We sell welding cells to small fabrication shops and buy in every robot. We want a floor-standing six-axis arc welding robot arm of our own, with wire feeder and torch on board; controller and welding source stand apart.

1. Volume: 400 a year.
2. Payload 6 kg, torch included, its centre up to 150 mm beyond the tool flange and 100 mm off the flange's axis. Reach 1,405 mm from the first axis to the wrist centre.
3. Speed: at least 130°/s on the three main axes and 280°/s on the wrist axes.
4. Travel: ±145° about the foot. With the torch on, 140° of tilt and 160° of roll at the wrist.
5. Repeatability ±0.1 mm. A changed torch must be back within 0.5 mm without re-teaching.
6. Fits: floor plates with four M16 on a 300 mm square; tool flange to ISO 9409-1-40-4-M6; our stock feeder (6.5 kg, four M6 at 184 × 114 mm) and 350 A air-cooled torch (sensor with four M5 at 48 × 44 mm).
7. Mass: at most 170 kg ready to weld.
8. Supply: 200 V three-phase, 3.8 kW.
9. IP54, among spatter and grinding dust. Welding current must never return through the arm.
10. The arm must not sag when power fails. A runaway of a main axis must be stopped without the controller, and be cheap to put right.
11. Positions must survive a year in store without power.
12. Wearing parts and wrist cables are changed on site with hand tools.
13. Cost aim: €11,000 ex works without controller.
14. We mill, turn, weld, paint and assemble. Our suppliers cover forging, extrusion, moulding, sheet work, gears, springs, wire forms, and sand, die and investment casting.

## Design

**Decisions**

**1. What hangs from the shoulder.** The worst case at rest is the arm stretched out level. With feeder, torch and a further 6 kg at the flange, I estimate 406 N m at J2 and 129 N m at J3. A payload centred 150 mm further out adds 6 × 9.81 × 0.15 = 9 N m. The 1.2 kg torch, counted twice here, gives back 1.2 × 9.81 × 1.43 = 17 N m. At the wrist the payload's lever is √(251² + 100²) = 270 mm, so J4 and J5 each see 16 N m. J6 sees 6 N m.

**2. Splitting the reach.** The first axis stands 170 mm behind the shoulder, the lower arm is 595 mm long, and the forearm's 634 mm lies 90 mm above the elbow axis: 170 + 595 + √(634² + 90²) = 1,405 mm. I considered a parallel link, with the J3 drive down at the shoulder. It would take 8.2 kg off the elbow, worth 8.2 × 9.81 × 0.595 = 48 N m, less its own rod and lever. But a parallel link jams near its dead points, which lie 180° apart, and I want the elbow to swing from 70° down to 98° up, 168° in all. The drive stays at the elbow.

**3. The feeder rides on the elbow.** There it costs 6.5 × 9.81 × 0.72 = 46 N m at J2. On the turret it would cost nothing, but the hose would have to cross both shoulder and elbow, with more wire drag and more bends. The price is travel: to keep the feeder off the turret and the connector box, J3 may go no further than 140° while the arm leans 0 to 70° back, 105° beyond that, and 165° far forward. A fixed stop must suit the worst lean, so J3 ends at 98° throughout: 105° less 6° for folding the cup (9 mm at 88 mm radius) and 1° before it. Full reach needs 90° − arctan(90/634) = 82°.

**4. Three main drives from two sizes.** J1 and J2 share a 1.5 kW servo and a 121:1 cycloidal reducer of 412 N m, 1,029 peak. The motor gives 4.78 × 121 = 578 N m before losses, so the reducer is the limit. At 130°/s the motor turns at 2,620 rpm, under its rated 3,000. J3 has 750 W and 167 N m. The reducers' own bearings carry the links, so no separate main bearings are needed. A hollow J1 reducer would take the cables through its middle. I choose the solid one for cost, and lay the cables beside it in a rolling loop inside the drum.

**5. A wrist that carries its own motors.** Shafts and bevel gears could drive J5 and J6 from the elbow. A 100 W motor weighs only 0.63 kg, though, so the one at the wrist centre costs 0.63 × 9.81 × 1.23 = 7.6 N m at J2, and no bevels need setting. J5 runs through a 1:1 belt and a 100:1 strain wave unit (22 N m for 16 plus the hand). J6 is direct at 50:1 (11 N m for 6). J4 takes a 400 W motor, a 30:48 belt and a hollow 50:1 unit (25 N m for 16), so that the wrist cables pass through its bore.

**6. Cables that twist, roll and wind.** The main harness runs outside in loops beside shoulder and elbow. Two wrist cables pass J4 and plug into a bulkhead in the elbow. J6 is fed by two flat cables, wound as a clock spring round J5. With the torch on, the controller keeps J4 and J6 to ±90° and J5 to 100° down and 60° up, so that the hose neither kinks nor pulls.

**7. Iron below, aluminium above.** The base is cast iron and the turret ductile iron: their weight loads no joint but J1, and the turret's stop lug needs a tough metal. The lower arm, elbow, forearm, wrist housing and tilting body are A356. At its waist the arm is a box about 88 × 72 mm with 8 mm walls: 1,029 N m / 53,000 mm³ = 19 MPa, so stiffness matters more than strength. All are sand cast. Die-casting tools for large cored parts would weigh heavily on 400 arms a year; welded boxes need jigs and straightening for every arm. Sand casting asks for 1 to 1.5° of draft, cores with wide openings, and 3 mm of stock on machined faces.

**8. Stopping a runaway.** Lugs on J1, J2 and J3 meet aluminium cups 1° past the travel. Rubber would throw the arm back; a cup folds at an even force and is then changed under one screw. At J1, 214 J against 25 kN of folding less 7 kN of drive needs 214 / 18 = 12 mm, of 14 available. J2 needs 13.5 of 18 mm, J3 5 of 9. Energies and folding forces are estimates. The drive is taken at its reducer's peak, 1,029 N m. At the amplifiers' 22 A the motor gives 578 × 22 / 7.5 = 1,700 N m before losses, and J2's cup would need 162 / 6.2 = 26 mm: cups and lugs must grow.

Each cup must also be flat before anything else strikes. With J2 going forward, the elbow, 102 mm in radius, reaches the floor by about 122°, and a short lug under the arm would meet its cup only at 156°. So J2 ends at 110°, and the lower arm has a cast ear that carries a longer lug. The cup is met at 111° and flat at 120° (18 mm at 112 mm radius is 9°), with the elbow's axis still 415 + 595 cos 120° = 118 mm up. That saves the elbow but not the wrist, which is 45 mm in radius. With J3 at 98°, the wrist's centre is down to 154 + 86 − 196 = 44 mm at 116°. With the arm straight, it is at 415 + 1,235 cos 107° = 54 mm at 107° and touches just after. So J2 must yet end at 97°, for a cup met at 98° and flat at 107°, and the lug and its ear must grow to suit. With J4 turned 90°, the wrist is 85 mm deep and touches by 106°, so the end must come a few degrees sooner still. With J3 folding back, the feeder can strike the turret's motor at an estimated 147°, and a single block on the elbow would meet the arm's lug only at 201°. A lug at the arm's tip would sweep through the harness, so the elbow has two blocks with one cup each, and the harness comes down between them.

**9. Keeping the welding current out.** The feeder stands on two phenolic bars and the torch on a phenolic block. No screw bridges either: each side has its own.

**10. Putting a torch back.** The torch's bracket, block and sensor are each located by two dowels, one in a hole and one in a slot. At the sensor, play of 0.02 mm each way over 44 mm, at a nozzle 317 mm off, gives about 0.15 mm.

**Making**
- Castings: stress-relieved or aged, then milled or turned; painted with joint faces masked.
- Covers, lids and motor plates: laser-cut sheet, since shapes change without tools. The connector box is also folded.
- Stop blocks, torch bracket and insulators: milled. Tool flange, torch mount, stub axle, cups and bushes: turned.
- Gaskets: cut from foam with a steel-rule die.
- Bought: servos with brakes and encoders, reducers, belts, pulleys, seals, bearing, connectors, harness, feeder, torch.

**Assembly and service**
1. Press every joint's dowel on the bench.
2. Fit the stop to the base; build the turret with both main drives and the harness branch; set it on the base and screw the J1 output from below.
3. Bolt down, clip the base cables, close the box, fit the lower arm.
4. Build the elbow: J3 drive, then J4 belt, reducer and motor. Screw it to the arm and draw the harness through.
5. Add the forearm. Build the wrist aside, feed its two finished cables back through the forearm, screw it on, and plug them in.
6. Grease, set the zero marks, run in; then mount torch and feeder.

The J5 belt is changed under one oval cover. The J4 belt needs the forearm and reducer off, but no crimped contact is undone: the wrist cables unplug at the bulkhead, and their slim plugs pass the bore.

**Check against the brief**
- Payload: not shown. At rest J2 has only 3% in hand (406 + 9 − 17 = 398 of 412 N m, estimated). The links must be weighed and the load in motion worked out; J2 may need a larger reducer.
- Reach: met, 1,405 mm.
- Speed: met on the main axes and J6, within their motors' rated 3,000 rpm. J4 and J5 need 3,730 and 4,670 rpm at 280°/s, above their motors' rated speed: their torque there must be worked out, then tested.
- Travel: met, ±165° at the foot; 160° of tilt and 180° of roll with the torch.
- Repeatability: to be tested. Torch change: to be tested; the sensor's joint adds about 0.15 mm each way, so up to 0.3 mm, to the torch's own spread.
- Floor, flange and feeder fits: met (M16 on a 300 mm square, M6 on a 40 mm circle, M6 at 184 × 114 mm). The torch's M5 at 48 × 44 mm fit too, but its sensor needs two dowel holes: the buyer must be asked for them.
- Mass: met, 153 kg estimated, of 170.
- Supply: to be tested. The motors add up to 4.35 kW and must not all work at full power together: the controller must cap their sum.
- IP54: to be tested; lip seals, V-ring, gaskets and sealant are there for it.
- Current path: insulated at both ends; to be tested.
- Power failure: met. The J2 brake holds 12 × 121 = 1,452 N m for 398, J5's, the tightest, 35 for 16 plus the hand, and every axis has one.
- Runaway: missed at J2. Its forward cup is flat at 120°, before the elbow reaches the floor at about 122°, but the wrist is there by 116° at the latest. J2 must end below 97°; the model that follows still ends it at 110°, and no arm may be released so. At its motor's peak J2's cups are also too short, both ways: all cups must be sized for the motors' peak, then tested. By the sums, J3's upper cup is flat at 105°, which the feeder clears at any lean of the arm. The elbow gives up its fold from 98° to 200° for this. A forearm bent down, the feeder and the torch can still meet the floor, the robot's own foot or the work before any cup, and no fixed stop can prevent that: a cut-out independent of the controller has yet to be worked out.
- Storage: met on an estimated 0.62 mA: 8.5 Ah lasts 19 months.
- Service: met for belts and wrist cables, with the J4 belt the slow job. Changing the main harness on site is to be tested, since its contacts must be pushed out of the lid's sockets.
- Cost: not costed; the parts must be priced before release. Solid reducers, shared drives, sand castings and laser-cut plates serve it.

Still open: the harness bends to about 30 mm locally at the arm's pocket and to 57 mm at the elbow with J3 folded back, too tight for moving cables of up to 9 mm, so its clips and loops must be moved to widen both; it is a wearing part. J4, J5 and J6 have no stop blocks; software alone limits them, and a runaway can tear the wrist cables: add stops, or ask the buyer. The joints have no guards, so the arm must work behind a fence.

design.py (build123d, millimetres) builds the pieces and their assembly, and ends with product, the parts list, where each made piece names the folder of its shop programs. Part 1 of 5:

FILE: design.py
"""Six-axis arc welding robot, 6 kg payload, 1,405 mm reach, with wire feeder and torch."""

import functools
import math
from bisect import bisect
from itertools import accumulate
from typing import NamedTuple

from build123d import *


# The links are drawn in side view: X along the link, Y up, Z across the robot toward its near side.
X, Y, Z = Vector(1, 0, 0), Vector(0, 1, 0), Vector(0, 0, 1)
TAP_DRILL = {3: 2.5, 4: 3.3, 5: 4.2, 6: 5, 8: 6.8, 10: 9, 12: 10.5}
PITCH = {3: 0.5, 4: 0.7, 5: 0.8, 6: 1, 8: 1.25, 10: 1, 12: 1.5, 16: 2}  # M10 and M12 are fine threads, for plugs, glands and inserts
CLEAR = {3: 3.4, 4: 4.5, 5: 5.5, 6: 6.6, 8: 9, 16: 18}  # ISO 273 medium
CAP_HEAD = {3: (5.5, 2.5), 4: (7, 3), 5: (8.5, 4), 6: (10, 5), 8: (13, 6)}  # ISO 4762: head, key
DOWEL_LENGTH = {4: 8, 6: 10, 10: 30}  # ISO 2338, the largest ISO 8734; half of it stands in each piece
DOWEL_FLOAT, DOWEL_CLEAR = 1, 0.2  # over a dowel's diameter: the length of its slot, or the size of its drilled hole
SUNK_HEAD = 2.24  # ISO 10642: head over thread
DRAFT = 1.5
STOCK = 3  # on cast faces that are machined
PLAY = 0.04  # off the diameter of a spigot
CLOSE = 0.01  # likewise, in the three fits that centre the J6 wave generator within 0.015
LEAD = 0.5  # lead-in chamfer


class Holes(NamedTuple):
    """Like holes in one face, whose z points out of the metal."""
    face: Plane
    spots: list
    d: float
    depth: float
    thread: float = 0  # tapped length
    blind: bool = False
    sink: tuple = ()  # a counterbore (diameter, depth), or a countersink (diameter,)
    reamed: bool = False
    pitch: float = 0  # if it isn't that of PITCH


class Seat(NamedTuple):
    """A machined face or recess: its floor, its outline (diameter,) or (length, width, corner), and its height."""
    floor: Plane
    size: tuple
    rise: float
    lead: float = 0


class Reducer(NamedTuple):
    """Depths count back from the output face."""
    name: str
    ratio: int
    flange: float
    neck: float
    spigot: float
    nose: float
    front: float
    back: float
    length: float
    circle: float
    count: int
    screw: int
    out: float
    out_length: float
    out_circle: float
    out_count: int
    out_screw: int
    out_thread: float
    bore: float
    room: float
    grams: tuple  # case, output, input
    dowel: tuple  # in the output face: radius of its place, diameter


class Servo(NamedTuple):
    name: str
    frame: float
    corners: float
    flange: float
    stator: float  # stator, brake and length count back from the flange's face
    brake: float
    length: float
    pilot: float
    pilot_height: float
    circle: float
    screw: int
    shaft: float
    shaft_length: float
    key: float  # 0: a flat
    sockets: tuple  # (place, thread, pitch), power first
    socket_foot: float  # 0: one low socket without a thread
    grams: tuple  # stator, rotor, brake, encoder


class Stop(NamedTuple):
    """A block that is curved round its axis; angle, span and the spread of its two screws are in degrees."""
    r: float
    width: float
    height: float
    angle: float
    span: float
    spread: float
    screw: int
    counterbore: float


class Socket(NamedTuple):
    at: tuple
    d: float
    flange: float
    screws: float
    pins: tuple  # rings (circle, count, pin's diameter)


def facing(x, y, z, out):
    return Plane((x, y, z), x_dir=Y if abs(out.X) else X, z_dir=out)


def shifted(face, u, v=0):
    return Plane(face.location * Pos(u, v))


def polar(r, angle):
    return r * math.cos(math.radians(angle)), r * math.sin(math.radians(angle))


def ring(circle, count, start=None):
    return [polar(circle / 2, (180 / count if start is None else start) + k * 360 / count) for k in range(count)]


def grid(dx, dy):
    return sorted({(i * dx / 2 + 0.0, j * dy / 2 + 0.0) for i in (-1, 1) for j in (-1, 1)})


def tapped(face, spots, d, length, through=False):
    return Holes(face, spots, d, length if through else length + 2 * PITCH[d], length, not through)


def dowel_hole(face, r, d, angle=180):
    return Holes(face, [polar(r, angle)], d, DOWEL_LENGTH[d] / 2 + 1, blind=True, reamed=True)


def dowel_holes(face, spots, d):
    return dowel_hole(face, 0, d)._replace(spots=spots)


def dowel_slot(hole):
    """In this hole's place, a slot that points at the joint's middle: the pilot or the other dowel centres the joint, and this dowel only clocks it"""
    (x, y), width = hole.spots[0], hole.d + PLAY
    return Seat(Plane(hole.face.location * Pos(x, y, -hole.depth) * Rot(0, 0, math.degrees(math.atan2(y, x)))), (hole.d + DOWEL_FLOAT, width, width / 2), hole.depth)


def dowel_clearance(hole):
    """Likewise in a jig-drilled face, where the link's own zero mark takes out the play"""
    return hole._replace(d=hole.d + DOWEL_CLEAR, reamed=False)


def witness(face):  # a drilled dot that faces its fellow across a joint at zero
    return Holes(face, [(0, 0)], 3, 2, blind=True)


# ---------------------------------------------------------------- Skeleton
SHOULDER_X, SHOULDER_HEIGHT = 170, 415
ARM_LENGTH = 595
ELBOW_OFFSET = 90
FOREARM_LENGTH = 634
HAND_LENGTH = 101
POSE = {"J1": -5, "J2": 34.5, "J3": -1.5, "J4": 0, "J5": -99, "J6": 0}  # from upright arm and level forearm, positive upward and back
LIMITS = {"J1": (-165, 165), "J2": (-110, 90), "J3": (-70, 98), "J4": (-170, 170), "J5": (-120, 120), "J6": (-360, 360)}
# With the torch fitted, the controller works within these. The hose, 638 long, then keeps a radius of 72 or more in every combination, and is never taut
TORCH_LIMITS = {"J4": (-90, 90), "J5": (-100, 60), "J6": (-90, 90)}
# Up to 105 at J3, the feeder clears the J1 motor, the turret and the connector box at any lean of J2. The upper J3 buffer is flat by then,
# and the forward J2 buffer is flat at 120, before the elbow reaches the floor, but after the wrist does: J2 must yet end at 97, with a longer lug and ear

# ---------------------------------------------------------------- End stops and zero marks
# J1, J2 and J3 each have a lug that meets a buffer just past either end of the range: an aluminium cup, which folds up at an even force and is then changed.
# A runaway at full speed, reach and load brings 214, 162 and 36 J, rotors included, while drive and weight go on pushing with 7, 13 and 8 kN.
# The cups fold at 25, 25 and 15 kN, and so stop it in 12, 13 and 5 of the 14, 18 and 9 that they can give.
# Lugs and blocks bear a third more force: 210 MPa in the J1 lug, 280 in its block, 15 kN on a screw there. The J2 and J3 blocks have a pin that shears at 70 kN.
OVERRUN = 1
BUFFER_D, BUFFER_FLOOR, BUFFER_SCREW = 18, 1.5, 4
CUPS = {"J1": (22, 14), "J2": (28, 14), "J3": (14, 15.5)}  # length, bore
BUFFER_DROP = 9.5  # from a curved block's top to its buffers
# The J1 block is a head on a long foot, which lies between the shoulders of a slot. Its buffers stand back to back in pockets, with room to bulge
J1_FOOT, J1_FOOT_HEIGHT, J1_HEAD, J1_HEAD_FILLET = (84, 38, 7), 16, (22, 49), 3  # the head's thickness and height
J1_BLOCK_SPOTS, J1_BLOCK_PLAY, J1_POCKET, J1_BUFFER_Z = grid(60, 0), 0.2, (26, 8), 34
STOPS = {"J2": Stop(112, 28, 36, -103, 46, 24, 8, 15), "J3": Stop(88, 25, 33, 16, 36, 14, 6, 11)}
J3_UPPER_ANGLE = 128  # of a second J3 block, which ends the upward travel; the harness comes down between the two
STOP_PIN = 10  # m6 in H7, shut in between two blind holes
# At zero, a key lies in the groove of the J1 lug and the notch of the zero plate, a gauge pin passes both links of J2, J3 and J4, and the dots of J5 and J6 face each other.
ZERO_KEY, ZERO_PIN, J4_ZERO_PIN, ZERO_DEPTH = 3, 6, 4, 10
J2_ZERO_R, J2_ZERO_ANGLE, J3_ZERO_R, J4_ZERO_R = 103, 10, 88, 57


def stop_face(axis, hub):
    """Under the middle of a curved block: x runs round the axis, y toward it."""
    return Plane(hub * Rot(0, 0, STOPS[axis].angle) * Pos(STOPS[axis].r, 0) * Rot(0, 0, 90))


def stop_spots(stop, spread):
    return [(x, stop.r + y) for x, y in (polar(stop.r, side * spread / 2 - 90) for side in (1, -1))]

RV40 = Reducer("cycloidal reducer size 40, 121 to 1, 412 N m, with angular contact main bearings and input gear", 121,
               190, 160, 160, 4, 14, 38, 76, 175, 16, 8, 135, 40, 106, 16, 8, 17, 26, 38, (5200, 3700, 400), (38, 6))
RV20 = Reducer("cycloidal reducer size 20, 121 to 1, 167 N m, with angular contact main bearings and input gear", 121,
               145, 123, 124, 4, 15, 35, 65, 135, 16, 6, 105, 36, 82, 16, 6, 16, 20, 33, (2600, 1900, 200), (33, 6))
WAVE4 = Reducer("strain wave reducer, hollow-shaft size 20, 50 to 1, 25 N m, with crossed roller bearing", 50,
                95, 74, 74, 3, 11, 19, 44, 84, 12, 3, 62, 17, 41, 8, 4, 10, 27, 27, (1010, 280, 85), (26, 4))
WAVE5 = Reducer("strain wave reducer, flat size 20 with input shaft, 100 to 1, 28 N m, with crossed roller bearing", 100,
                70, 54, 70, 6, 12, 31, 31, 63, 8, 3, 48, 15, 30, 8, 4, 10, 9, 9, (450, 180, 16), (20.5, 4))
WAVE6 = Reducer("strain wave reducer, flat size 17, 50 to 1, 11 N m, with crossed roller bearing and an Oldham coupling in its wave generator", 50,
                62 - PLAY, 48, 62, 3, 7, 26, 26, 56, 8, 3, 40, 12, 17, 6, 4, 9.5, 11.4, 27, (300, 110, 40), (16, 4))
SERVO130 = Servo("AC servo motor, 130 frame, 200 V 1.5 kW 4.78 N m, with 24 V 12 N m brake and 17-bit absolute encoder",
                 130, 165, 13, 132, 182, 222, 110, 5, 145, 8, 22, 55, 6, ((110, 28, 1.5), (204, 24, 1.5)), 75, (4900, 1700, 1400, 300))
SERVO80 = Servo("AC servo motor, 80 frame, 200 V 750 W 2.39 N m, with 24 V 3.2 N m brake and 17-bit absolute encoder",
                80, 104, 8, 100, 136, 160, 70, 3, 90, 6, 19, 35, 6, ((82, 17, 1), (148, 12, 1)), 44, (2000, 750, 650, 120))
SERVO60 = Servo("AC servo motor, 60 frame, 200 V 400 W 1.27 N m, with 24 V 1.5 N m brake and 17-bit absolute encoder",
                60, 80, 7, 108, 146, 172, 50, 3, 70, 5, 14, 30, 5, ((90, 17, 1), (159, 12, 1)), 34, (1050, 380, 380, 90))
SERVO40 = Servo("AC servo motor, 40 frame, 200 V 100 W 0.32 N m, with 24 V 0.35 N m brake, 17-bit absolute encoder and one low socket for all three",
                40, 53, 5, 66, 85, 101, 30, 2.5, 46, 4, 8, 25, 0, ((53, 0, 0),), 0, (330, 100, 160, 40))
LOW_SOCKET, LOW_PORT, LOW_PLUG = (3.5, 14, 22), (6, 9, 13), (10, 12, 16)  # of that motor: sizes out from its side, across it and along it
GEAR40 = dict(gap=40, start=8, hub=35, hub_end=60, pinion=24, end=94, screw=6)  # motor face to reducer; input gear, from the motor's face
GEAR20 = dict(gap=41, start=6, hub=30, hub_end=44, pinion=18, end=75, screw=5)
SEAL40, SEAL20, SEAL6 = (35, 52, 7), (30, 47, 7), (8, 15, 3)  # DIN 3760, and a narrow ring for J6
SEAL_DEPTH = 19  # from the motor's face to the seal's shoulder
SPIGOT_CORD, FACE_CORD = 3, 2  # O-rings
FACE_RING = 50  # bore of the O-ring in a cycloidal reducer's output face
J6_RING = (30, 1.5)  # O-ring in the back of the J6 reducer
BELT_PITCH, BELT_LAND, BELT_BACK = 3, 0.38, 0.8  # HTD 3M
BELT_TOOTH = [(0.35, 1.15), (0.65, 0.94), (0.88, 0.55), (1.1, 0)]
J4_BELT = dict(small=30, large=48, teeth=75, width=9, centres=53.3)
J5_BELT = dict(small=24, large=24, teeth=122, width=6, centres=147)
PULLEY_RIM, PULLEY_PLAY = 1, 1.5  # flange; room beside the belt
J4_PULLEY_HUB, J5_PULLEY_HUB = 8, 5.5
PLUG_THREAD = 9
POWER_PLUG = dict(thread=28, d=24, reach=91, tail=82)
ENCODER_PLUG = dict(thread=24, d=20, reach=70, tail=72)
MOTOR_PLUG = dict(thread=17, d=15, reach=30, tail=30)
SMALL_PLUG = dict(thread=12, d=12, reach=22, tail=26)
HARNESS_D, BASE_CABLE_D, WRIST_CABLE_D, MOTOR_LEAD_D = 25, 16, 6.5, 4.5
RIBBON_WIDTH, RIBBON_THICKNESS = 12, 1.5  # the flat high-flex cables of J6
CLIP_WIDTH, CLIP_BAND, CLIP_LINER, CLIP_EYE = 15, 1, 1.8, 6  # the screw stands CLIP_EYE beside the cable
CLIP_SCREW, BASE_CLIP_SCREW, CLIP_GRIP = HARNESS_D / 2 + CLIP_EYE, BASE_CABLE_D / 2 + CLIP_EYE, 2 * CLIP_BAND
FOAM, FOAM_GAP = 3, 2  # gaskets of closed-cell foam, and the spacers that they are squeezed down to
SPACER_D = {3: 6, 4: 8}
SEALING_RINGS = {5: (5.2, 9, 1), 6: (6.2, 10, 1), 10: (10.2, 14, 1)}  # DIN 7603
JUNCTION = (34, 48, 38)  # potted branch of the harness
JUNCTION_SPOTS = [(-11, -18), (-11, 18)]

# ---------------------------------------------------------------- Base, drawn upright
FOOT, FOOT_HEIGHT, FOOT_WAIST, FOOT_EAR, FOOT_NOTCH = 346, 22, 142, 120, 75
ANCHOR_SQUARE, ANCHOR_SEAT, ANCHOR_LENGTH, JACK_PITCH = 300, 20, 40, 250
DRUM_R, DRUM_BORE, DRUM_TOP, DRUM_FLOOR = 128, 121, 223, 16
NECK_HALF, NECK_TOP, NECK_WALL, NECK_FLANGE = 105, 168, 9, 13
NECK_WINDOW = (136, 110)
J1_FACE = 189  # output face of the J1 reducer
PILOT = 3  # depth of a cycloidal reducer's output in its recess
PEDESTAL_R, PEDESTAL_BORE, PEDESTAL_PLATE = 74, 65, 20
# A pad on the pedestal, reached through the neck, takes the cables' clips and the earth lead, and lets J1's grease tube through
BASE_PAD, BASE_PAD_SIZE, BASE_PAD_WALL = Plane((-86, 13, 86), Z, -X), (86, 46, 11), 20
BASE_CLIP_SPOTS, EARTH_SPOT, TUBE_SPOT = [(-32, -13), (0, -13)], (32, 11), (32, -13)
OUTLET_FACE, OUTLET_BOSS = facing(-112, NECK_HALF, 118, Y), (26, 19)  # J1's old grease leaves on the neck's far side
J1_STOP_X, J1_STOP_SEAT, J1_STOP_PAD, J1_STOP_PAD_HALF = -152, NECK_TOP, 176, 56
J1_STOP_RIB = (42, 144)  # under the stop block's screws: half width, underside
V_RING_R, V_RING_SEAT = 126, 218.5  # closes the gap between drum and turret
ZERO_FACE, ZERO_PLATE, ZERO_PLATE_SHIFT, ZERO_NOTCH, ZERO_SPOTS = facing(127.5, 0, 179, X), (22, 28, 1.5), -4, 8, [(-7, -7), (-7, 7)]
BOX_WIDTH, BOX_HEIGHT, BOX_DEPTH, BOX_Z, BOX_SHEET = 200, 135, 79, 95, 1.5
BOX_WINDOW, BOX_FLANGE = (176, 107), 28
LID_SHEET, LID_MARGIN = 4, 2
RATING_PLATE = (73, 190, 0.5)

BASE_REAR = facing(-FOOT / 2, 0, BOX_Z, -X)
BOX_SPOTS = grid(160, 80)
LID_SPOTS = [*grid(130, 121), *grid(0, 121)]
J1_STOP = Plane((J1_STOP_X, 0, J1_STOP_SEAT), Y, Z)
BASE_SEATS = {
    "sole": Seat(facing(0, 0, 0, -Z), (FOOT + 16, FOOT + 16, 32), 2 * STOCK),
    "rim": Seat(facing(0, 0, DRUM_TOP, Z), (2 * DRUM_R + 12,), 2 * STOCK),
    "pedestal": Seat(facing(0, 0, J1_FACE + PILOT, Z), (2 * PEDESTAL_R + 12,), 2 * STOCK),
    "pilot": Seat(facing(0, 0, J1_FACE, Z), (RV40.out,), PILOT, LEAD),
    "dowel": dowel_slot(dowel_hole(facing(0, 0, J1_FACE, Z), *RV40.dowel)),
    "stop pad": Seat(facing(J1_STOP_X - 4, 0, J1_STOP_PAD, Z), (50, 2 * J1_STOP_PAD_HALF + 22, 10), 2 * STOCK),
    "stop": Seat(shifted(J1_STOP, 0, 6), (J1_FOOT[0] + J1_BLOCK_PLAY, J1_FOOT[1] + J1_BLOCK_PLAY + 12, J1_FOOT[2]), J1_STOP_PAD - J1_STOP_SEAT),
    "zero": Seat(Plane((ZERO_FACE.origin.X + 12, 0, 162), Y, Z), (70, 24, 10), DRUM_TOP - 162),
    "outlet": Seat(OUTLET_FACE, (18,), STOCK),
    "rear": Seat(BASE_REAR, (FOOT + 10, 2 * BOX_Z + 30, 32), 4 * STOCK),
    "pad": Seat(BASE_PAD, tuple(size + 3 for size in BASE_PAD_SIZE), 2 * STOCK),
}
BASE_SPOT_FACES = [Seat(facing(x, y, J1_FACE - PEDESTAL_PLATE, -Z), (15,), 2 * STOCK) for x, y in [(0, 0), *ring(RV40.out_circle, RV40.out_count)]]
BASE_HOLES = {
    "anchors": Holes(facing(0, 0, FOOT_HEIGHT, Z), grid(ANCHOR_SQUARE, ANCHOR_SQUARE), CLEAR[16], FOOT_HEIGHT, sink=(32, FOOT_HEIGHT - ANCHOR_SEAT)),
    "jacks": tapped(facing(0, 0, FOOT_HEIGHT, Z), grid(JACK_PITCH, ANCHOR_SQUARE), 10, FOOT_HEIGHT, True)._replace(pitch=1.5),  # for levelling screws, and in transport for four DIN 580 eyebolts
    "output": Holes(facing(0, 0, J1_FACE, Z), ring(RV40.out_circle, RV40.out_count), CLEAR[8], PEDESTAL_PLATE),
    "drain": tapped(facing(0, 0, J1_FACE, Z), [(0, 0)], 10, PEDESTAL_PLATE, True),
    "stop": tapped(J1_STOP, J1_BLOCK_SPOTS, 8, 15.5),
    "zero": tapped(ZERO_FACE, ZERO_SPOTS, 4, 6.5, True),
    "box": tapped(BASE_REAR, BOX_SPOTS, 5, NECK_FLANGE, True),
    "clips": tapped(BASE_PAD, [(u + BASE_CLIP_SCREW, v) for u, v in BASE_CLIP_SPOTS], 6, 12),
    "earth": tapped(BASE_PAD, [EARTH_SPOT], 4, 8),
    "tube": Holes(BASE_PAD, [TUBE_SPOT], 6.5, BASE_PAD_WALL),
    "outlet": tapped(OUTLET_FACE, [(0, 0)], 10, OUTLET_BOSS[1], True),
}
POWER_SOCKET = Socket((55, 0), 48, 57, 44.5, ((35, 16, 1.6), (25, 12, 1.6), (14, 7, 2.4)))  # MIL-DTL-5015 shell 32
SIGNAL_SOCKET = Socket((-5, 0), 40, 52, 40, ((28, 18, 1.6), (19, 12, 1.6), (9, 7, 1.6)))  # shell 28: neither plug goes on the other's socket
SOCKETS = (POWER_SOCKET, SIGNAL_SOCKET)
BOARD_AT, BOARD_SIZE, BOARD_SPOTS, BOARD_THICKNESS, BOARD_SPACER = (-60, 19), (48, 60), grid(40, 52), 1.6, 5
BOARD_CORNER, BOARD_BATTERY_PLUGS, BOARD_ENCODER_PLUG = 2, [(-6, 20), (6, 20)], (0, -17)
BATTERY_AT, BATTERY_TRAY, BATTERY_FLOOR = (-58, -32), (54, 41, 3), 2
BATTERY_CELL, BATTERY_TOP = (26.2, 50), 27.5  # size C, IEC 60086 R14; it lies between the tray's screws
BATTERY_SPOTS = grid(0, 34)
LID_INSIDE, LID_OUTSIDE = facing(0, 0, 0, -Z), facing(0, 0, LID_SHEET, Z)
LID_HOLES = {
    "sockets": tapped(LID_OUTSIDE, [(shell.at[0] + u, shell.at[1] + v) for shell in SOCKETS for u, v in grid(shell.screws, shell.screws)], 4, LID_SHEET, True),
    "board": tapped(LID_INSIDE, [(BOARD_AT[0] + u, -BOARD_AT[1] - v) for u, v in BOARD_SPOTS], 3, LID_SHEET, True),
    "battery": tapped(LID_INSIDE, [(BATTERY_AT[0] + u, -BATTERY_AT[1] - v) for u, v in BATTERY_SPOTS], 3, LID_SHEET, True),
    "earth": tapped(LID_INSIDE, [(25, 42)], 4, LID_SHEET, True),
}

# ---------------------------------------------------------------- Turret; its origin is on the first axis, level with the sole
TURRET_SEAT = J1_FACE + RV40.back
J1_MOTOR_FACE = J1_FACE + RV40.length + GEAR40["gap"]
DECK_PLAN = [(0, 0, 140), (-112, 0, 52)]
DECK_BOTTOM, DECK_TOP = 221, 241  # at the parting
MOUND_ROWS = [  # height, front, rear, far, near, fullness
    (232, -108, 98, -108, 108, 2.3, 0), (270, -107, 98, -107, 106, 2.3, 0), (285, -106, 98, -106, 98, 2.3, 0), (300, -99, 99, -100, 85, 2.8, 0), (313, -88, 99, -88, 82, 3.8, 0),
    (330, -81, 100, -81, 81, 5.5, 0), (370, -80, 100, -80, 80, 6, 0), (415, -80, 100, -80, 80, 6, 0)]
CHEEK_LINE = [(-120, 220, 0), (125, 220, 0), (125, 360, 0), (66, 360, 10), (44, 420, 6), (-30, 350, 150), (-120, 330, 0)]
WELL = (-82, 71, 71, 24)  # rear, front, half width, corner
ARM_FACE = 88  # output faces of the J2 and J3 reducers
SHOULDER_SEAT = ARM_FACE - RV40.back
J2_MOTOR_FACE = ARM_FACE - RV40.length - GEAR40["gap"]
SHOULDER_R = 97
SHOULDER_FOOT = [(50, 236, 0), (150, 236, 0), (152, 279, 8), (204, 274, 6), (208, 400, 0), (50, 400, 0)]
SHOULDER_TOP = 524
SHOULDER_LUG = [(142, 490, 0), (180, 490, 0), (178, SHOULDER_TOP + STOCK, 2), (144, SHOULDER_TOP + STOCK, 2)]
SHOULDER_POCKET = (121, 277, 32, 50, 22)  # x, y, length, height, floor
GUSSET = (106, 40, 52)  # x, radius, height
J1_LUG = [(136, 183, 0), (170, 183, 0), (170, 252, 10), (125, 258, 0), (125, 230, 0), (136, 230, 0)]
J1_LUG_X, J1_LUG_HALF, J1_LUG_BOTTOM, J1_LUG_FILLET = 153, 30, 186, 6  # it grows out of a boss on the deck, which has this half width
DECK_PADS, DECK_PAD = (-32, 32), (30, 4, 128)  # on the near side: x; width, height, reach
MOTOR_WALL = 22  # between motor and reducer
ARM_LUG_END = 66.5  # the arm's lugs reach in to this z, and are faced to pass the J1 motor
HARNESS_SLOT_X, HARNESS_SLOT = -110.5, (40, 20, 10)
TURRET_JUNCTION = Plane((-118, DECK_TOP - 2, 0), X, Y)
GREASE_Y = 274
J2_STOP = stop_face("J2", Pos(SHOULDER_X, SHOULDER_HEIGHT, SHOULDER_SEAT))


def drive_seats(seat, motor, reducer, servo, seal):
    """Bores of a housing between its reducer's seat and its motor's face."""
    return {
        "spigot": Seat(seat.offset(reducer.back - reducer.length - 2), (reducer.spigot,), reducer.length - reducer.back + 2, 1),
        "pilot": Seat(motor.offset(-servo.pilot_height - 1), (servo.pilot,), servo.pilot_height + 1, LEAD),
        "seal": Seat(motor.offset(-SEAL_DEPTH), (seal[1],), SEAL_DEPTH - servo.pilot_height - 1, LEAD),
        "passage": Seat(motor.offset(-MOTOR_WALL - 2), (seal[1] - 6,), MOTOR_WALL + 2 - SEAL_DEPTH),
    }


J1_SEAT, J1_MOTOR = facing(0, TURRET_SEAT, 0, -Y), facing(0, J1_MOTOR_FACE, 0, Y)
J2_SEAT, J2_MOTOR = facing(SHOULDER_X, SHOULDER_HEIGHT, SHOULDER_SEAT, Z), facing(SHOULDER_X, SHOULDER_HEIGHT, J2_MOTOR_FACE, -Z)
J1_BORES, J2_BORES = (drive_seats(*faces, RV40, SERVO130, SEAL40) for faces in ((J1_SEAT, J1_MOTOR), (J2_SEAT, J2_MOTOR)))
TURRET_SEATS = {
    "J1 seat": Seat(J1_SEAT, (268,), 8),
    "J1 motor": Seat(J1_MOTOR, (134, 134, 20), 2 * STOCK),
    "J2 seat": Seat(J2_SEAT, (2 * SHOULDER_R + 2,), 2 * STOCK),
    "J2 motor": Seat(J2_MOTOR, (SERVO130.corners + 5,), 2 * STOCK),
    "stop": Seat(shifted(J2_STOP, 0, 6), (130, 46, 10), 40),
    "lug": Seat(facing(J1_LUG_X, J1_LUG_BOTTOM, 0, -Y), (48, 48, 10), 4 * STOCK),
    "zero": Seat(facing(J1_LUG_X, J1_LUG_BOTTOM + ZERO_KEY, 0, -Y), (40, ZERO_KEY, ZERO_KEY), ZERO_KEY),
    "top": Seat(facing(161, SHOULDER_TOP, 11, Y), (50, 100, 10), 4 * STOCK),
    "junction": Seat(shifted(TURRET_JUNCTION, -2), (40, 64, 10), STOCK),
    "harness": Seat(Plane((HARNESS_SLOT_X, DECK_TOP, 0), Z, -Y), HARNESS_SLOT, DECK_TOP - TURRET_SEAT),
    "grease": Seat(facing(0, GREASE_Y, -103, -Z), (14,), 2 * STOCK),
}
TURRET_HOLES = {
    "J1 case": tapped(J1_SEAT, ring(RV40.circle, RV40.count), 8, 18),
    "J1 motor": tapped(J1_MOTOR, ring(SERVO130.circle, 4), 8, 14),
    "J2 case": tapped(J2_SEAT, ring(RV40.circle, RV40.count), 8, 18),
    "J2 motor": tapped(J2_MOTOR, ring(SERVO130.circle, 4), 8, 14),
    "stop": tapped(J2_STOP, stop_spots(STOPS["J2"], STOPS["J2"].spread), 8, 15),
    "stop pin": dowel_hole(J2_STOP, 0, STOP_PIN),
    "zero": Holes(J2_SEAT.offset(STOCK), [polar(J2_ZERO_R, 90 + J2_ZERO_ANGLE)], ZERO_PIN, ZERO_DEPTH, blind=True, reamed=True),
    "fixture": tapped(J1_SEAT, [polar(124, side * angle) for angle in (62, 124) for side in (1, -1)], 8, 13, True),  # hold the casting on the mill, and are then plugged
    "junction": tapped(TURRET_JUNCTION, JUNCTION_SPOTS, 4, 7.5),
    "J1 grease": Holes(TURRET_SEATS["grease"].floor, [(0, 0)], 6, 32, 8),
    "J2 grease": Holes(J2_MOTOR, [(0, 72)], 6, 32, 8),
}

# ---------------------------------------------------------------- Lower arm; its origin is on the second axis
ARM_NEAR, ARM_PARTING, ARM_WALL, ARM_EDGE, ARM_FLOOR = 160, 124, 8, 7, 114
ARM_THROAT, ARM_BACK = (320, -895, -900), (235, -1702, 1800)
ARM_OUTLINE = [(0, 0, 83), (188, -166, -160), ARM_THROAT, (411, -220, -220), (ARM_LENGTH, 0, 65), ARM_BACK]  # circles in turn; hollow ones are negative
ARM_POCKETS = [[(0, 0, 63), (110, 37, 42)], [(ARM_LENGTH, 0, 49), (501, 33, 33)]]
ARM_HOLLOW = [(150, 44, 45), (*ARM_THROAT[:2], ARM_THROAT[2] - ARM_WALL), (470, 39, 36), (*ARM_BACK[:2], ARM_BACK[2] - ARM_WALL)]
ARM_PADS = [(0, 75), (ARM_LENGTH, 58)]  # x, radius
ARM_EAR = (108, 82, -44)  # carries the J2 lug where it runs out from under the arm: diameter, x, y
ARM_LUGS = {  # the axis's x, and the stop block's middle as the arm sees it just past the two ends of the range
    "J2": (0, STOPS["J2"].angle - 90 - (LIMITS["J2"][0] - OVERRUN), STOPS["J2"].angle + 270 - (LIMITS["J2"][1] + OVERRUN)),
    "J3": (ARM_LENGTH, J3_UPPER_ANGLE - 90 + LIMITS["J3"][1] + OVERRUN, STOPS["J3"].angle + 270 + LIMITS["J3"][0] - OVERRUN)}
ARM_ZEROS = {"J2": polar(J2_ZERO_R, J2_ZERO_ANGLE), "J3": (ARM_LENGTH - J3_ZERO_R, 0)}
ARM_DISH = Seat(facing(ARM_LENGTH, 0, ARM_FLOOR - 2, Z), (64,), 2)  # inside the screws of J3
PAD_PLATE, PAD_PLATE_SPOTS, PAD_HEIGHT = (72, 34, 4), grid(41, 0), 2
PAD_PLATES = [Plane((x, y, ARM_NEAR + PAD_HEIGHT), Y, Z) for x, y in ((217, 47), (422, 44))]
CLIP_PLATE, CLIP_PLATE_SHIFT, CLIP_PLATE_SPOTS = (58, 32, 3), 9, [(31, -9), (31, 9)]
ARM_CLIPS = [Plane((x, y, ARM_FLOOR), -Y, Z) for x, y in ((82, 38), (528, 34))]
ARM_HUBS = {"J2": (0, RV40, 63), "J3": (ARM_LENGTH, RV20, 49)}
ARM_SEATS, ARM_HOLES = {"J3 dish": ARM_DISH}, {}
for hub, (x, reducer, pocket), clip_face, pad_face in zip(ARM_HUBS, ARM_HUBS.values(), ARM_CLIPS, PAD_PLATES):
    floor = facing(x, 0, ARM_FLOOR, Z)
    middle = ARM_DISH.floor if hub == "J3" else floor
    lug_x, lug_y = polar(STOPS[hub].r, sum(ARM_LUGS[hub][1:]) / 2)
    ARM_SEATS |= {
        f"{hub} lug": Seat(facing(x + lug_x, lug_y, ARM_LUG_END, -Z), (190,), 2 * STOCK),
        f"{hub} pad": Seat(facing(x, 0, ARM_FACE - PILOT, -Z), (reducer.out + 22,), 2 * STOCK),
        f"{hub} pilot": Seat(facing(x, 0, ARM_FACE, -Z), (reducer.out,), PILOT, LEAD),
        f"{hub} dowel": dowel_slot(dowel_hole(facing(x, 0, ARM_FACE, -Z), *reducer.dowel)),
        f"{hub} floor": Seat(floor, (2 * pocket - 3,), 2 * STOCK),
        f"{hub} clip": Seat(shifted(clip_face, CLIP_PLATE_SHIFT), (CLIP_PLATE[0] + 2, CLIP_PLATE[1] + 2, 10), 2 * STOCK),
        f"{hub} plate": Seat(pad_face, (PAD_PLATE[0] + 12, PAD_PLATE[1] + 12, 20), 2 * STOCK),
    }
    ARM_HOLES |= {
        f"{hub} output": Holes(floor, ring(reducer.out_circle, reducer.out_count), CLEAR[reducer.out_screw], ARM_FLOOR - ARM_FACE),
        f"{hub} drain": tapped(middle, [(0, 0)], 10, middle.origin.Z - ARM_FACE, True),
        f"{hub} zero": Holes(facing(*ARM_ZEROS[hub], ARM_LUG_END, -Z), [(0, 0)], ZERO_PIN, ARM_FLOOR + STOCK - ARM_LUG_END, reamed=True),
        f"{hub} clip": tapped(clip_face, [(CLIP_SCREW, 0)], 6, 13),
        f"{hub} clip plate": tapped(clip_face, CLIP_PLATE_SPOTS, 4, 9),
        f"{hub} plate": tapped(pad_face, PAD_PLATE_SPOTS, 6, PAD_HEIGHT + ARM_WALL, True),
        f"{hub} spare": tapped(Plane((*tuple(pad_face.origin)[:2], ARM_FACE), Y, -Z), PAD_PLATE_SPOTS, 6, ARM_WALL, True),  # for the user's hose clamps
    }

# ---------------------------------------------------------------- Elbow; its origin is on the third axis
ELBOW_SEAT = ARM_FACE - RV20.back
J3_MOTOR_FACE = ARM_FACE - RV20.length - GEAR20["gap"]
J4_FACE = 222  # output face of the J4 reducer
ELBOW_REAR, ELBOW_FRONT, ELBOW_WALL = 15, 219, 6
ELBOW_ROWS = [
    (8, 44, 124, -41, 41, 4, 0), (35, 28, 148, -48, 48, 3.6, 0), (65, 0, 160, -51, 51, 3.4, 0), (95, -12, 162, -52, 52, 3.2, 0), (125, 4, 162, -52, 52, 3, 0),
    (158, 21, 160, -53, 53, 2.8, 0), (180, 32, 149, -56, 56, 2.2, 0), (202, 35, 145, -55.5, 55.5, 2, 0), (228, 36, 144, -54.5, 54.5, 2, 0)]
ELBOW_DRUM = [(0, 0, 78), (12, -9, 87), (85, 24, 14), (76, 49, 12)]
ELBOW_STOP_PAD = [(0, 0, 60), (-37, 76, 12), (-54, 69, 14), (-67, 56, 14)]  # under the upper J3 block; it leaves the port's screws free
ELBOW_HOOD, HOOD_STEP = [(-10, 0, 0), (97, 0, 0), (192, 175, 0), (-10, 175, 0)], 2
HOOD_BEAD, NOSE_COLLAR = (8, 1.5), (183, 191)  # along the hood's edge: width, height; round the nose, as high as the hood: from, to
ELBOW_FLANK, ELBOW_BULKHEAD = -16, 190  # far wall of the hood; the wall that carries the J4 reducer
J4_PLATE_X, J4_PLATE, J4_MOTOR_Y = 128, (100, 64, 6), 102
J4_MOTOR_Z = -math.sqrt(J4_BELT["centres"] ** 2 - (J4_MOTOR_Y - ELBOW_OFFSET) ** 2)
J4_PLATE_SPOTS = grid(82, 26)
BELT_CASE = (168, 52, 96, 9, 18)  # front, half height, depth, rear wall, side wall
BELT_FACE = Plane((147, J4_MOTOR_Y, 2 - BELT_CASE[2]), Y, -Z)  # the window through which the belt is put on and its tension felt
BELT_WINDOW, BELT_COVER, BELT_COVER_SPOTS = (62, 20, 7), (92, 30, 6, 3), grid(80, 0)
PLINTH, PLINTH_TOP, PLINTH_NEAR = (68, 170), 175, 27
PLINTH_RELIEF = (56, 2)  # between its two pads: length, depth
PLINTH_SPOTS = grid(78, 24)
NAME_PLATE, NAME_PLATE_SPOTS = (52, 13, 1.5), grid(38, 0)
NAME_PLATE_FACE = facing(117, 167, PLINTH_NEAR, Z)
ELBOW_PORT, ELBOW_COVER = 24, (44, 3)
ELBOW_PORT_FACE = facing(ELBOW_REAR, 104, 11, -X)
J3_STOP = stop_face("J3", Pos(0, 0, ELBOW_SEAT))
J3_UPPER_STOP = stop_face("J3", Pos(0, 0, ELBOW_SEAT) * Rot(0, 0, J3_UPPER_ANGLE - STOPS["J3"].angle))
ELBOW_EAR = (20, 18, 12)  # faces the forearm's tab: length, height, width
ELBOW_CLIP = Plane((176, 42, 56), Rot(0, 0, 60).x_axis.direction, Z)
ELBOW_JUNCTION = facing(66, -34, J3_MOTOR_FACE, -Z)
J3_SEAT, J3_MOTOR = facing(0, 0, ELBOW_SEAT, Z), facing(0, 0, J3_MOTOR_FACE, -Z)
J3_BORES = drive_seats(J3_SEAT, J3_MOTOR, RV20, SERVO80, SEAL20)
J4_SEAT = facing(J4_FACE - WAVE4.back, ELBOW_OFFSET, 0, X)
J4_PLATE_FACE = facing(J4_PLATE_X, J4_MOTOR_Y, J4_MOTOR_Z, -X)
PLINTH_FACE = facing(sum(PLINTH) / 2, PLINTH_TOP, 5, Y)
# The wrist's two cables plug into a bulkhead of the harness. Their plugs are slim enough to pass the cable tube, one at a time beside the other's cable
BULKHEAD_FACE, BULKHEAD_WINDOW, BULKHEAD_SPOTS = facing(102, 34, ELBOW_FLANK + 1, -Z), (20, 30, 7), grid(0, 42)
BULKHEAD_FLANGE, BULKHEAD_EAR, BULKHEAD_BACK, BULKHEAD_PITCH = (24, 54, 10), 4, 16, 12
SLIM_PLUGS, SLIM_NOSE, SLIM_GRIP = [(14, 7.5, 2.5), (12, 7.5, 2.5)], 8, 10  # power, encoders
ELBOW_SEATS = {
    "J3 seat": Seat(facing(10, -8, ELBOW_SEAT, Z), (196, 186, 32), 2 * STOCK),
    "upper stop": Seat(J3_UPPER_STOP, (72, 40, 10), 2 * STOCK),
    "J3 motor": Seat(facing(4, -6, J3_MOTOR_FACE, -Z), (206, 188, 32), 2 * STOCK),
    "nose": Seat(facing(ELBOW_FRONT, ELBOW_OFFSET, 0, X), (130,), 4 * STOCK),
    "J4 flange": Seat(J4_SEAT, (WAVE4.flange + 2,), ELBOW_FRONT - J4_SEAT.origin.X, LEAD),
    "J4 spigot": Seat(J4_SEAT.offset(WAVE4.back - WAVE4.length - 2), (WAVE4.spigot,), WAVE4.length - WAVE4.back + 2, LEAD),
    "plinth": Seat(PLINTH_FACE, (116, 64, 20), 4 * STOCK),
    "plinth relief": Seat(PLINTH_FACE.offset(-PLINTH_RELIEF[1]), (PLINTH_RELIEF[0], 76, 10), PLINTH_RELIEF[1]),
    "name plate": Seat(shifted(NAME_PLATE_FACE, 0, 5), (60, 24, 4), 2 * STOCK),
    "clip": Seat(shifted(ELBOW_CLIP, CLIP_SCREW), (40,), 2 * STOCK),
    "bulkhead": Seat(BULKHEAD_FACE, (BULKHEAD_FLANGE[0] + 3, BULKHEAD_FLANGE[1] + 3, BULKHEAD_FLANGE[2]), 2 * STOCK),
    "bulkhead window": Seat(BULKHEAD_FACE.offset(-ELBOW_WALL - 2), BULKHEAD_WINDOW, ELBOW_WALL + 2),
    "J4 plate": Seat(facing(J4_PLATE_X - 12, J4_MOTOR_Y, ELBOW_FLANK - 0.5, -Z), (24, 136, 10), 90),
    "port": Seat(ELBOW_PORT_FACE, (ELBOW_COVER[0] + 2,), 4 * STOCK),
    "belt face": Seat(BELT_FACE, (2 * BELT_CASE[1] + 10, 56, 10), STOCK),
    "belt window": Seat(BELT_FACE.offset(-ELBOW_WALL), BELT_WINDOW, ELBOW_WALL),
}
ELBOW_HOLES = {
    "J3 case": tapped(J3_SEAT, ring(RV20.circle, RV20.count), 6, 12),
    "J3 motor": tapped(J3_MOTOR, ring(SERVO80.circle, 4), 6, 14),
    "grease": Holes(J3_MOTOR, [(0, -50)], 6, 28, 8),
    "stop": tapped(J3_STOP, stop_spots(STOPS["J3"], STOPS["J3"].spread), 6, 16),
    "stop pin": dowel_hole(J3_STOP, 0, STOP_PIN),
    "upper stop": tapped(J3_UPPER_STOP, stop_spots(STOPS["J3"], STOPS["J3"].spread), 6, 16),
    "upper stop pin": dowel_hole(J3_UPPER_STOP, 0, STOP_PIN),
    "J3 zero": Holes(J3_SEAT, [(0, -J3_ZERO_R)], ZERO_PIN, ZERO_DEPTH, blind=True, reamed=True),
    "J4 zero": Holes(ELBOW_SEATS["nose"].floor, [(-J4_ZERO_R, 0)], J4_ZERO_PIN, ZERO_DEPTH, blind=True, reamed=True),
    "clip": tapped(ELBOW_CLIP, [(CLIP_SCREW, 0)], 6, 12),
    "name plate": tapped(NAME_PLATE_FACE, NAME_PLATE_SPOTS, 3, 7),
    "junction": tapped(ELBOW_JUNCTION, JUNCTION_SPOTS, 4, 9),
    "bulkhead": tapped(BULKHEAD_FACE, BULKHEAD_SPOTS, 4, ELBOW_WALL, True),
    "J4 case": tapped(J4_SEAT, ring(WAVE4.circle, WAVE4.count), 3, 9),
    "plinth": tapped(PLINTH_FACE, PLINTH_SPOTS, 6, 13),
    "port": tapped(ELBOW_PORT_FACE, ring(34, 3, 0), 4, 8),
    "belt cover": tapped(BELT_FACE, BELT_COVER_SPOTS, 4, 9),
    "J4 plate": tapped(J4_PLATE_FACE, J4_PLATE_SPOTS, 5, 13),
    "pulley": Holes(J4_PLATE_FACE, [(0, 0)], 40, BELT_CASE[3] + 4),
}
SLOT_TRAVEL = 4  # for the belts' tension
J4_PLATE_HOLES = tapped(facing(0, 0, 0, -Z), ring(SERVO60.circle, 4), 5, J4_PLATE[2], True)
J4_INPUT_END, J4_INPUT_D, J4_INPUT_BORE, J4_INPUT_SPOTS = -50, 34, 21, ring(27.5, 6)  # from the output face
J4_HUB_D, J4_HUB_LENGTH, J4_HUB_PILOT = 40, 18, 3  # a recess at each end centres the input shaft and the pulley
TUBE_D, TUBE_BORE, TUBE_LENGTH, TUBE_FLANGE = 19, 16.5, 84, (32, 2)  # lines the bore of J4

# ---------------------------------------------------------------- Forearm, drawn along z from the J4 output face
FOREARM_TUBE, FOREARM_WALL, FOREARM_END_WALL, FOREARM_RECESS = 190, 5.5, 27, 2  # the end wall lifts its screws within a T-handle key's reach
FOREARM_LINE = [(49, 6), (45.5, 40), (39.5, 80), (35, 120), (34, 150), (34, 172)]  # radius, z
FOREARM_FLANGE, FOREARM_FLANGE_D, FOREARM_SPIGOT, FOREARM_SPIGOT_D, FOREARM_MOUTH = 9, 86, 4, 64, 57
FOREARM_SCREW_SEAT = 50
FOREARM_TAB = (62, 6, 12)  # zero mark of J4: reach, thickness, width
FOREARM_BAND = (47, 9, 39)  # radius, from, to: turned with the rear recess, and gripped while the spigot is turned
WRIST_CIRCLE, WRIST_DOWEL = 75, 4
WRIST_LEAN = 10  # the wrist's screws lean outward on a coned flange, so that a straight driver passes the forearm
WRIST_GRIP = FOREARM_FLANGE / math.cos(math.radians(WRIST_LEAN))


def leaning(joint):
    """Where each of the wrist's eight screws crosses the joint, whose z points to the elbow."""
    return [Plane(joint.location * Rot(0, 0, 22.5 + 45 * k) * Pos(WRIST_CIRCLE / 2, 0) * Rot(0, WRIST_LEAN, 0)) for k in range(8)]


def flange_back(r):
    """The z of the cone on which their heads bear."""
    slope = math.tan(math.radians(WRIST_LEAN))
    return FOREARM_TUBE - FOREARM_FLANGE + (r - WRIST_CIRCLE / 2 - FOREARM_FLANGE * slope) * slope


FOREARM_SCREW_HOLES = [Holes(face.offset(WRIST_GRIP), [(0, 0)], CLEAR[4], WRIST_GRIP) for face in leaning(facing(0, 0, FOREARM_TUBE, -Z))]
FOREARM_HOLES = {
    "output": Holes(facing(0, 0, 0, -Z), ring(WAVE4.out_circle, WAVE4.out_count), CLEAR[4], FOREARM_END_WALL),
    "output dowel": dowel_clearance(dowel_hole(facing(0, 0, 0, -Z), *WAVE4.dowel)),
    "wrist dowel": dowel_hole(facing(0, 0, FOREARM_TUBE, Z), WRIST_CIRCLE / 2, WRIST_DOWEL, 90),
    "zero": Holes(facing(0, 0, 1, -Z), [(0, J4_ZERO_R)], J4_ZERO_PIN, FOREARM_TAB[1], reamed=True),
}

# ---------------------------------------------------------------- Wrist housing; its origin is the wrist centre
WRIST_NECK = J4_FACE + FOREARM_TUBE - FOREARM_LENGTH
J5_MOTOR_X = -J5_BELT["centres"]
WRIST_R, WRIST_HALF, WRIST_NECK_R, WRIST_WALL = 45, 79, 43.5, 7
FORK_ROOT, FORK_HALF, FORK_CORNER = -72, 36.5, 4  # milled; the tilting body's sides are skimmed, and run 1.5 from the cheeks
J5_FACE, J5_MOTOR_FACE, J5_PULLEY_Z, AXLE_SEAT = 31, 53, 63, -46
WRIST_POCKET = [(0, 0, 34), (J5_MOTOR_X / 2, 95, -72), (J5_MOTOR_X, 0, 34), (J5_MOTOR_X / 2, -95, -72)]
WRIST_ROOM = [(J5_MOTOR_X, 0, WRIST_R - WRIST_WALL), (-101, -16, 22), (-101, 16, 22)]  # its wide corners leave two posts, which feed the far cheek from the near one
WRIST_WINDOW = [(J5_MOTOR_X, 0, 29), (-112, 0, 20)]
WRIST_ROOM_HALF = 43
WRIST_COLLAR = (46.5, -187, -174)  # radius, from, to
COVER_R, COVER_SHEET, GASKET_WIDTH = 40, 4, 14
COVER_SPOTS = grid(47, 64)
J5_PLATE, J5_PLATE_SPOTS = (68, 4), grid(0, 54)
BEARING, JOURNAL_GRIP, BEARING_FLOAT = (30, 42, 7), 0.016, 0.5  # 6806-2RS, on m5; it floats in H7, since the reducer's bearing locates the body
# J6 is fed across J5 by two flat cables, which lie one on the other as a clock spring, 340 long, between a drum on the wrist housing and a bush that turns with the hand.
# They would lie on the drum at 700 degrees of wrap and on the bush at 1,220; the range of J5 takes them from 850 to 1,090. Both ends unplug under the far cover
BUSH_D, BUSH_BORE, BUSH_HEAD, BUSH_LENGTH, BUSH_SLIT = 22, 18, (37.8, 6.2), 55.5, (12, 16)  # the slit's width and depth
BUSH_GAP, BUSH_KEYWAY = 0.5, (LOW_SOCKET[1] + 0.2, LOW_SOCKET[0])  # from the motor's side; the slot that straddles its socket
COIL_DRUM, COIL_BORE, COIL_FLOOR, COIL_HEIGHT, COIL_GATE, COIL_GATE_ANGLE, COIL_Z = 65, 62, 7, 27, 16, 163, -67
LEAD_CLIP, LEAD_CLIP_SCREW, LEAD_CLIP_FACE = (7, 10, 28, 4), 11, Plane((-56, 0, AXLE_SEAT - 1), Y, -Z)  # anchors them: thickness, length, height, ear
AXLE_PILOT, AXLE_FLANGE, AXLE_BORE, AXLE_SPOTS = 43, (62, 5), 23, ring(51, 4)

J5_SEAT, J5_PLATE_FACE = facing(0, 0, J5_FACE + WAVE5.front, Z), facing(J5_MOTOR_X, 0, J5_MOTOR_FACE, Z)
AXLE_FACE, WRIST_NECK_FACE = facing(0, 0, AXLE_SEAT, -Z), facing(WRIST_NECK, 0, 0, -X)
COVER_FACES = {"near": facing(J5_MOTOR_X / 2, 0, WRIST_HALF, Z), "far": facing(J5_MOTOR_X / 2, 0, -WRIST_HALF, -Z)}
WRIST_SEATS = {
    **{side: Seat(face, (2 * WRIST_R - J5_MOTOR_X + 10, 2 * WRIST_R + 10, 32), 2 * STOCK) for side, face in COVER_FACES.items()},
    "J5 seat": Seat(J5_SEAT, (WAVE5.flange + 1.5,), WRIST_HALF - J5_SEAT.origin.Z, LEAD),
    "J5 pilot": Seat(J5_SEAT.offset(-11), (WAVE5.neck,), 11, LEAD),
    "J5 plate": Seat(J5_PLATE_FACE, (J5_PLATE[0] + SLOT_TRAVEL,), WRIST_HALF - J5_MOTOR_FACE, LEAD),
    "J5 motor": Seat(J5_PLATE_FACE.offset(-12), (48, 43, 7), 12),
    "J5 socket": Seat(shifted(J5_PLATE_FACE.offset(-12), 19), (20, LOW_SOCKET[1] + 6, 7), 12),  # lets the motor's socket through
    "axle seat": Seat(AXLE_FACE, (AXLE_FLANGE[0] + 2,), 2 * STOCK),
    "axle pilot": Seat(AXLE_FACE.offset(-14), (AXLE_PILOT,), 14, LEAD),
    "clip": Seat(shifted(LEAD_CLIP_FACE, 3), (30, 26, 7), 2 * STOCK),
    "neck": Seat(WRIST_NECK_FACE, (100,), 4 * STOCK),
    "neck pilot": Seat(WRIST_NECK_FACE.offset(-FOREARM_SPIGOT - 1), (FOREARM_SPIGOT_D,), FOREARM_SPIGOT + 1, LEAD),
    "dowel": dowel_slot(dowel_hole(WRIST_NECK_FACE, WRIST_CIRCLE / 2, WRIST_DOWEL, 0)),
}
WRIST_HOLES = {
    **{side: tapped(face, COVER_SPOTS, 3, 8) for side, face in COVER_FACES.items()},
    "J5 case": tapped(J5_SEAT, ring(WAVE5.circle, WAVE5.count), 3, J5_SEAT.origin.Z - FORK_HALF, True),
    "J5 plate": tapped(J5_PLATE_FACE, J5_PLATE_SPOTS, 4, J5_MOTOR_FACE - WRIST_ROOM_HALF, True),
    "axle": tapped(AXLE_FACE, AXLE_SPOTS, 4, -AXLE_SEAT - FORK_HALF, True),
    "clip": tapped(LEAD_CLIP_FACE, [(LEAD_CLIP_SCREW, 0)], 4, 6.5),
    "zero": witness(facing(WRIST_R - 1, 0, FORK_HALF + 3.5, X)),
}
WRIST_SCREW_HOLES = [tapped(face, [(0, 0)], 4, 9) for face in leaning(WRIST_NECK_FACE)]
SMALL_MOTOR_SPOTS = ring(SERVO40.circle, 2, 45)
J5_PLATE_HOLES = tapped(facing(0, 0, 0, -Z), [(x, -y) for x, y in SMALL_MOTOR_SPOTS], 4, J5_PLATE[1], True)

# ---------------------------------------------------------------- Tilting body and flange; X runs from the wrist centre to the tool
HAND_REAR, HAND_FRONT, HAND_HALF = -53, 72, 34
HAND_ROWS = [(-60, -37, 37, -33, 33, 4.5, 0), (-30, -38, 38, -34, 34, 4.5, 0), (25, -38, 38, -34, 34, 4, 0), (50, -38, 38, -34.5, 34.5, 2.6, 0), (79, -38, 38, -35, 35, 2.1, 0)]
HAND_ROOM, HAND_MOUTH = (-45, 36, 60, 48, 12), (44, 8)  # from, to, height, width, corner; the square passage
J6_MOTOR_FACE, J6_FLANGE_HEIGHT = 53, 8
J6_FACE = J6_MOTOR_FACE + J6_FLANGE_HEIGHT + WAVE6.length
HAND_CAP, HAND_CAP_SPOTS = (70, 62, 20, 3), grid(56, 22)
HAND_SCREW_SEAT = 25
HAND_BOSS, HAND_SIDE = 56, HAND_HALF + 1  # a faced boss round the fifth axis on each side
J5_OUTPUT_FACE, BEARING_FACE = facing(0, 0, J5_FACE, Z), facing(0, 0, BEARING[2] + BEARING_FLOAT - HAND_HALF, -Z)
J6_SEAT, HAND_REAR_FACE = facing(J6_MOTOR_FACE, 0, 0, X), facing(HAND_REAR, 0, 0, -X)
HAND_SEATS = {
    "drive side": Seat(facing(0, 0, HAND_SIDE, Z), (-2 * HAND_REAR, HAND_BOSS + 4, 10), 2 * STOCK),
    "bearing side": Seat(facing(0, 0, -HAND_SIDE, -Z), (-2 * HAND_REAR, HAND_BOSS + 4, 10), 2 * STOCK),
    "J5 pilot": Seat(J5_OUTPUT_FACE, (WAVE5.out,), HAND_SIDE - J5_FACE, LEAD),
    "dowel": dowel_slot(dowel_hole(J5_OUTPUT_FACE, *WAVE5.dowel)),
    "bearing": Seat(BEARING_FACE, (BEARING[1],), HAND_SIDE + BEARING_FACE.origin.Z, LEAD),
    "passage": Seat(facing(0, 0, 2 - HAND_ROOM[3] / 2, -Z), (BEARING[1] - 4,), 6),
    "screws": Seat(facing(0, 0, HAND_SCREW_SEAT, -Z), (BEARING[1] - 4,), 3),
    "front": Seat(facing(HAND_FRONT, 0, 0, X), (90,), 4 * STOCK),
    "J6 bore": Seat(J6_SEAT, (WAVE6.spigot,), HAND_FRONT - J6_MOTOR_FACE, LEAD),
    "J6 socket": Seat(facing(17, 0, -19.5, X), (LOW_SOCKET[1] + 3, 12, 4.5), J6_MOTOR_FACE - 17),  # lets the motor's socket through to the fifth axis
    "rear": Seat(HAND_REAR_FACE, (100,), 4 * STOCK),
}
HAND_HOLES = {
    "J5 output": Holes(J5_OUTPUT_FACE, ring(WAVE5.out_circle, WAVE5.out_count), CLEAR[4], J5_FACE - HAND_SCREW_SEAT),
    "J6 case": tapped(J6_SEAT, ring(WAVE6.circle, WAVE6.count), 3, 9),
    "cap": tapped(HAND_REAR_FACE, HAND_CAP_SPOTS, 3, 7),
    "datum": Holes(J5_OUTPUT_FACE, [(0, 0)], 8, J5_FACE - HAND_ROOM[3] / 2, reamed=True),  # the bearing's seat is bored true to it
    "J5 zero": witness(facing(WRIST_R + 3, 0, HAND_SIDE, Z)),
    "J6 zero": witness(facing(HAND_FRONT - 4, HAND_ROWS[-1][2], 0, Y)),
}
J6_SEAL_AT, J6_PASSAGE = 3, 12  # the seal stands in the floor of the motor's pilot
# The motor's flange is centred by a spigot in the reducer's own bore, and is loose in the tilting body
J6_FLANGE_D, J6_SPIGOT_D, J6_SPIGOT_BORE, J6_SPIGOT_END = WAVE6.spigot - 0.4, WAVE6.room - CLOSE, 18, J6_FLANGE_HEIGHT + 2.5
J6_FLANGE_HOLES = {
    "motor": tapped(facing(0, 0, J6_FLANGE_HEIGHT, Z), SMALL_MOTOR_SPOTS, 4, J6_FLANGE_HEIGHT, True),
    "case": Holes(facing(0, 0, J6_FLANGE_HEIGHT, Z), ring(WAVE6.circle, WAVE6.count), CLEAR[3], J6_FLANGE_HEIGHT),
}
# ISO 9409-1-40-4-M6; z = 0 is the tool's face. The pilot is free for 6.5 above the screws' heads, and the register is 6 long.
FLANGE_D, FLANGE_HEIGHT, FLANGE_RECESS = 64, HAND_LENGTH - J6_FACE, 2
FLANGE_CIRCLE, FLANGE_PILOT, FLANGE_PILOT_DEPTH, FLANGE_REGISTER, FLANGE_STEP, PIN = 40, 25, 10.5, 50, 6, 6
REGISTER_PLAY = 0.02  # off the register's diameter: the middle of the standard's h8
FLANGE_HOLES = {
    "tool": tapped(Plane.XY, ring(FLANGE_CIRCLE, 4), 6, FLANGE_HEIGHT + FLANGE_RECESS, True),
    "pin": Holes(Plane.XY, [(FLANGE_CIRCLE / 2, 0)], PIN, 7, blind=True, reamed=True),
    "output": Holes(Plane.XY.offset(-FLANGE_PILOT_DEPTH), ring(WAVE6.out_circle, WAVE6.out_count), CLEAR[4], FLANGE_HEIGHT - FLANGE_PILOT_DEPTH),
    "dowel": dowel_clearance(dowel_hole(facing(0, 0, -FLANGE_HEIGHT, -Z), *WAVE6.dowel)),
    "zero": witness(facing(0, FLANGE_D / 2, 2 - FLANGE_HEIGHT, Y)),
}

# ---------------------------------------------------------------- Torch; z runs out from the tool's face, y toward the torch
MOUNT_D, MOUNT_HEIGHT, MOUNT_SPIGOT, MOUNT_GRIP, MOUNT_SPOTS = 54, 18, 5.5, 8, grid(0, 24)
BRACKET_WIDTH, BRACKET_FOOT, BRACKET_LEG, BRACKET_TAIL, BRACKET_TOP, BRACKET_END, BRACKET_CORNER = 36, 16, 14, -22, 84, 138, 16
SHOE, SHOE_Z, SHOE_SPOTS, SENSOR_SPOTS = (64, 64, 20), 105, grid(0, 32), grid(48, 44)  # the insulating bracket
SHOE_CORNER, BAR_CORNER = 5, 3
MOUNT_PINS, SHOE_PINS, SENSOR_PINS = grid(22, 0), [(-10, -24), (10, 24)], grid(44, 0)  # two dowels in each joint bring the tool point back
INSERT = (12, 12)  # steel bush for M8 in the laminate: outer thread, length
TORCH_Y = BRACKET_TOP + SHOE[2] + 22
SENSOR_LENGTH, SENSOR_NOSE, COUPLING, TORCH_NUT = 70, 30, (26, 48), (28, 50)
NECK_D, NECK_STRAIGHT, NECK_RADIUS, NECK_ANGLE, NECK_END = 16, 26, 70, 35, 66
GUARD, DIFFUSER, NOZZLE = (19, 8), (18, 22), (19, 70)  # diameter, length
MOUNT_TOP = Plane.XY.offset(MOUNT_HEIGHT)
MOUNT_HOLES = {
    "flange": Holes(MOUNT_TOP, ring(FLANGE_CIRCLE, 4), CLEAR[6], MOUNT_HEIGHT, sink=(11, MOUNT_HEIGHT - MOUNT_GRIP)),
    "bracket": tapped(MOUNT_TOP, MOUNT_SPOTS, 8, MOUNT_HEIGHT + MOUNT_SPIGOT, True),
    "dowel": dowel_holes(MOUNT_TOP, MOUNT_PINS[1:], PIN),
}
MOUNT_SLOTS = {"pin": dowel_slot(Holes(MOUNT_TOP, FLANGE_HOLES["pin"].spots, PIN, MOUNT_HEIGHT)), "dowel": dowel_slot(dowel_holes(MOUNT_TOP, MOUNT_PINS[:1], PIN))}
BRACKET_HOLES = {
    "mount": Holes(facing(0, 0, MOUNT_HEIGHT, -Z), MOUNT_SPOTS, CLEAR[8], BRACKET_FOOT),
    "shoe": Holes(facing(0, BRACKET_TOP, SHOE_Z, Y), SHOE_SPOTS, CLEAR[8], BRACKET_LEG),
    "mount dowels": dowel_holes(facing(0, 0, MOUNT_HEIGHT, -Z), MOUNT_PINS, PIN),
    "shoe dowels": dowel_holes(facing(0, BRACKET_TOP, SHOE_Z, Y), SHOE_PINS, PIN),
}
SHOE_DOWELS = {"bracket": dowel_holes(facing(0, 0, 0, -Z), [(x, -y) for x, y in SHOE_PINS], PIN), "sensor": dowel_holes(facing(0, 0, SHOE[2], Z), SENSOR_PINS, PIN)}
SHOE_SLOTS = {name: dowel_slot(pair) for name, pair in SHOE_DOWELS.items()}
SHOE_HOLES = {
    "bracket": tapped(facing(0, 0, 0, -Z), SHOE_SPOTS, INSERT[0], INSERT[1] + 0.5),
    **{f"{name} dowel": pair._replace(spots=pair.spots[1:]) for name, pair in SHOE_DOWELS.items()},
    "sensor": Holes(facing(0, 0, 0, -Z), SENSOR_SPOTS, CLEAR[5], SHOE[2], sink=(11, 10.5)),
}
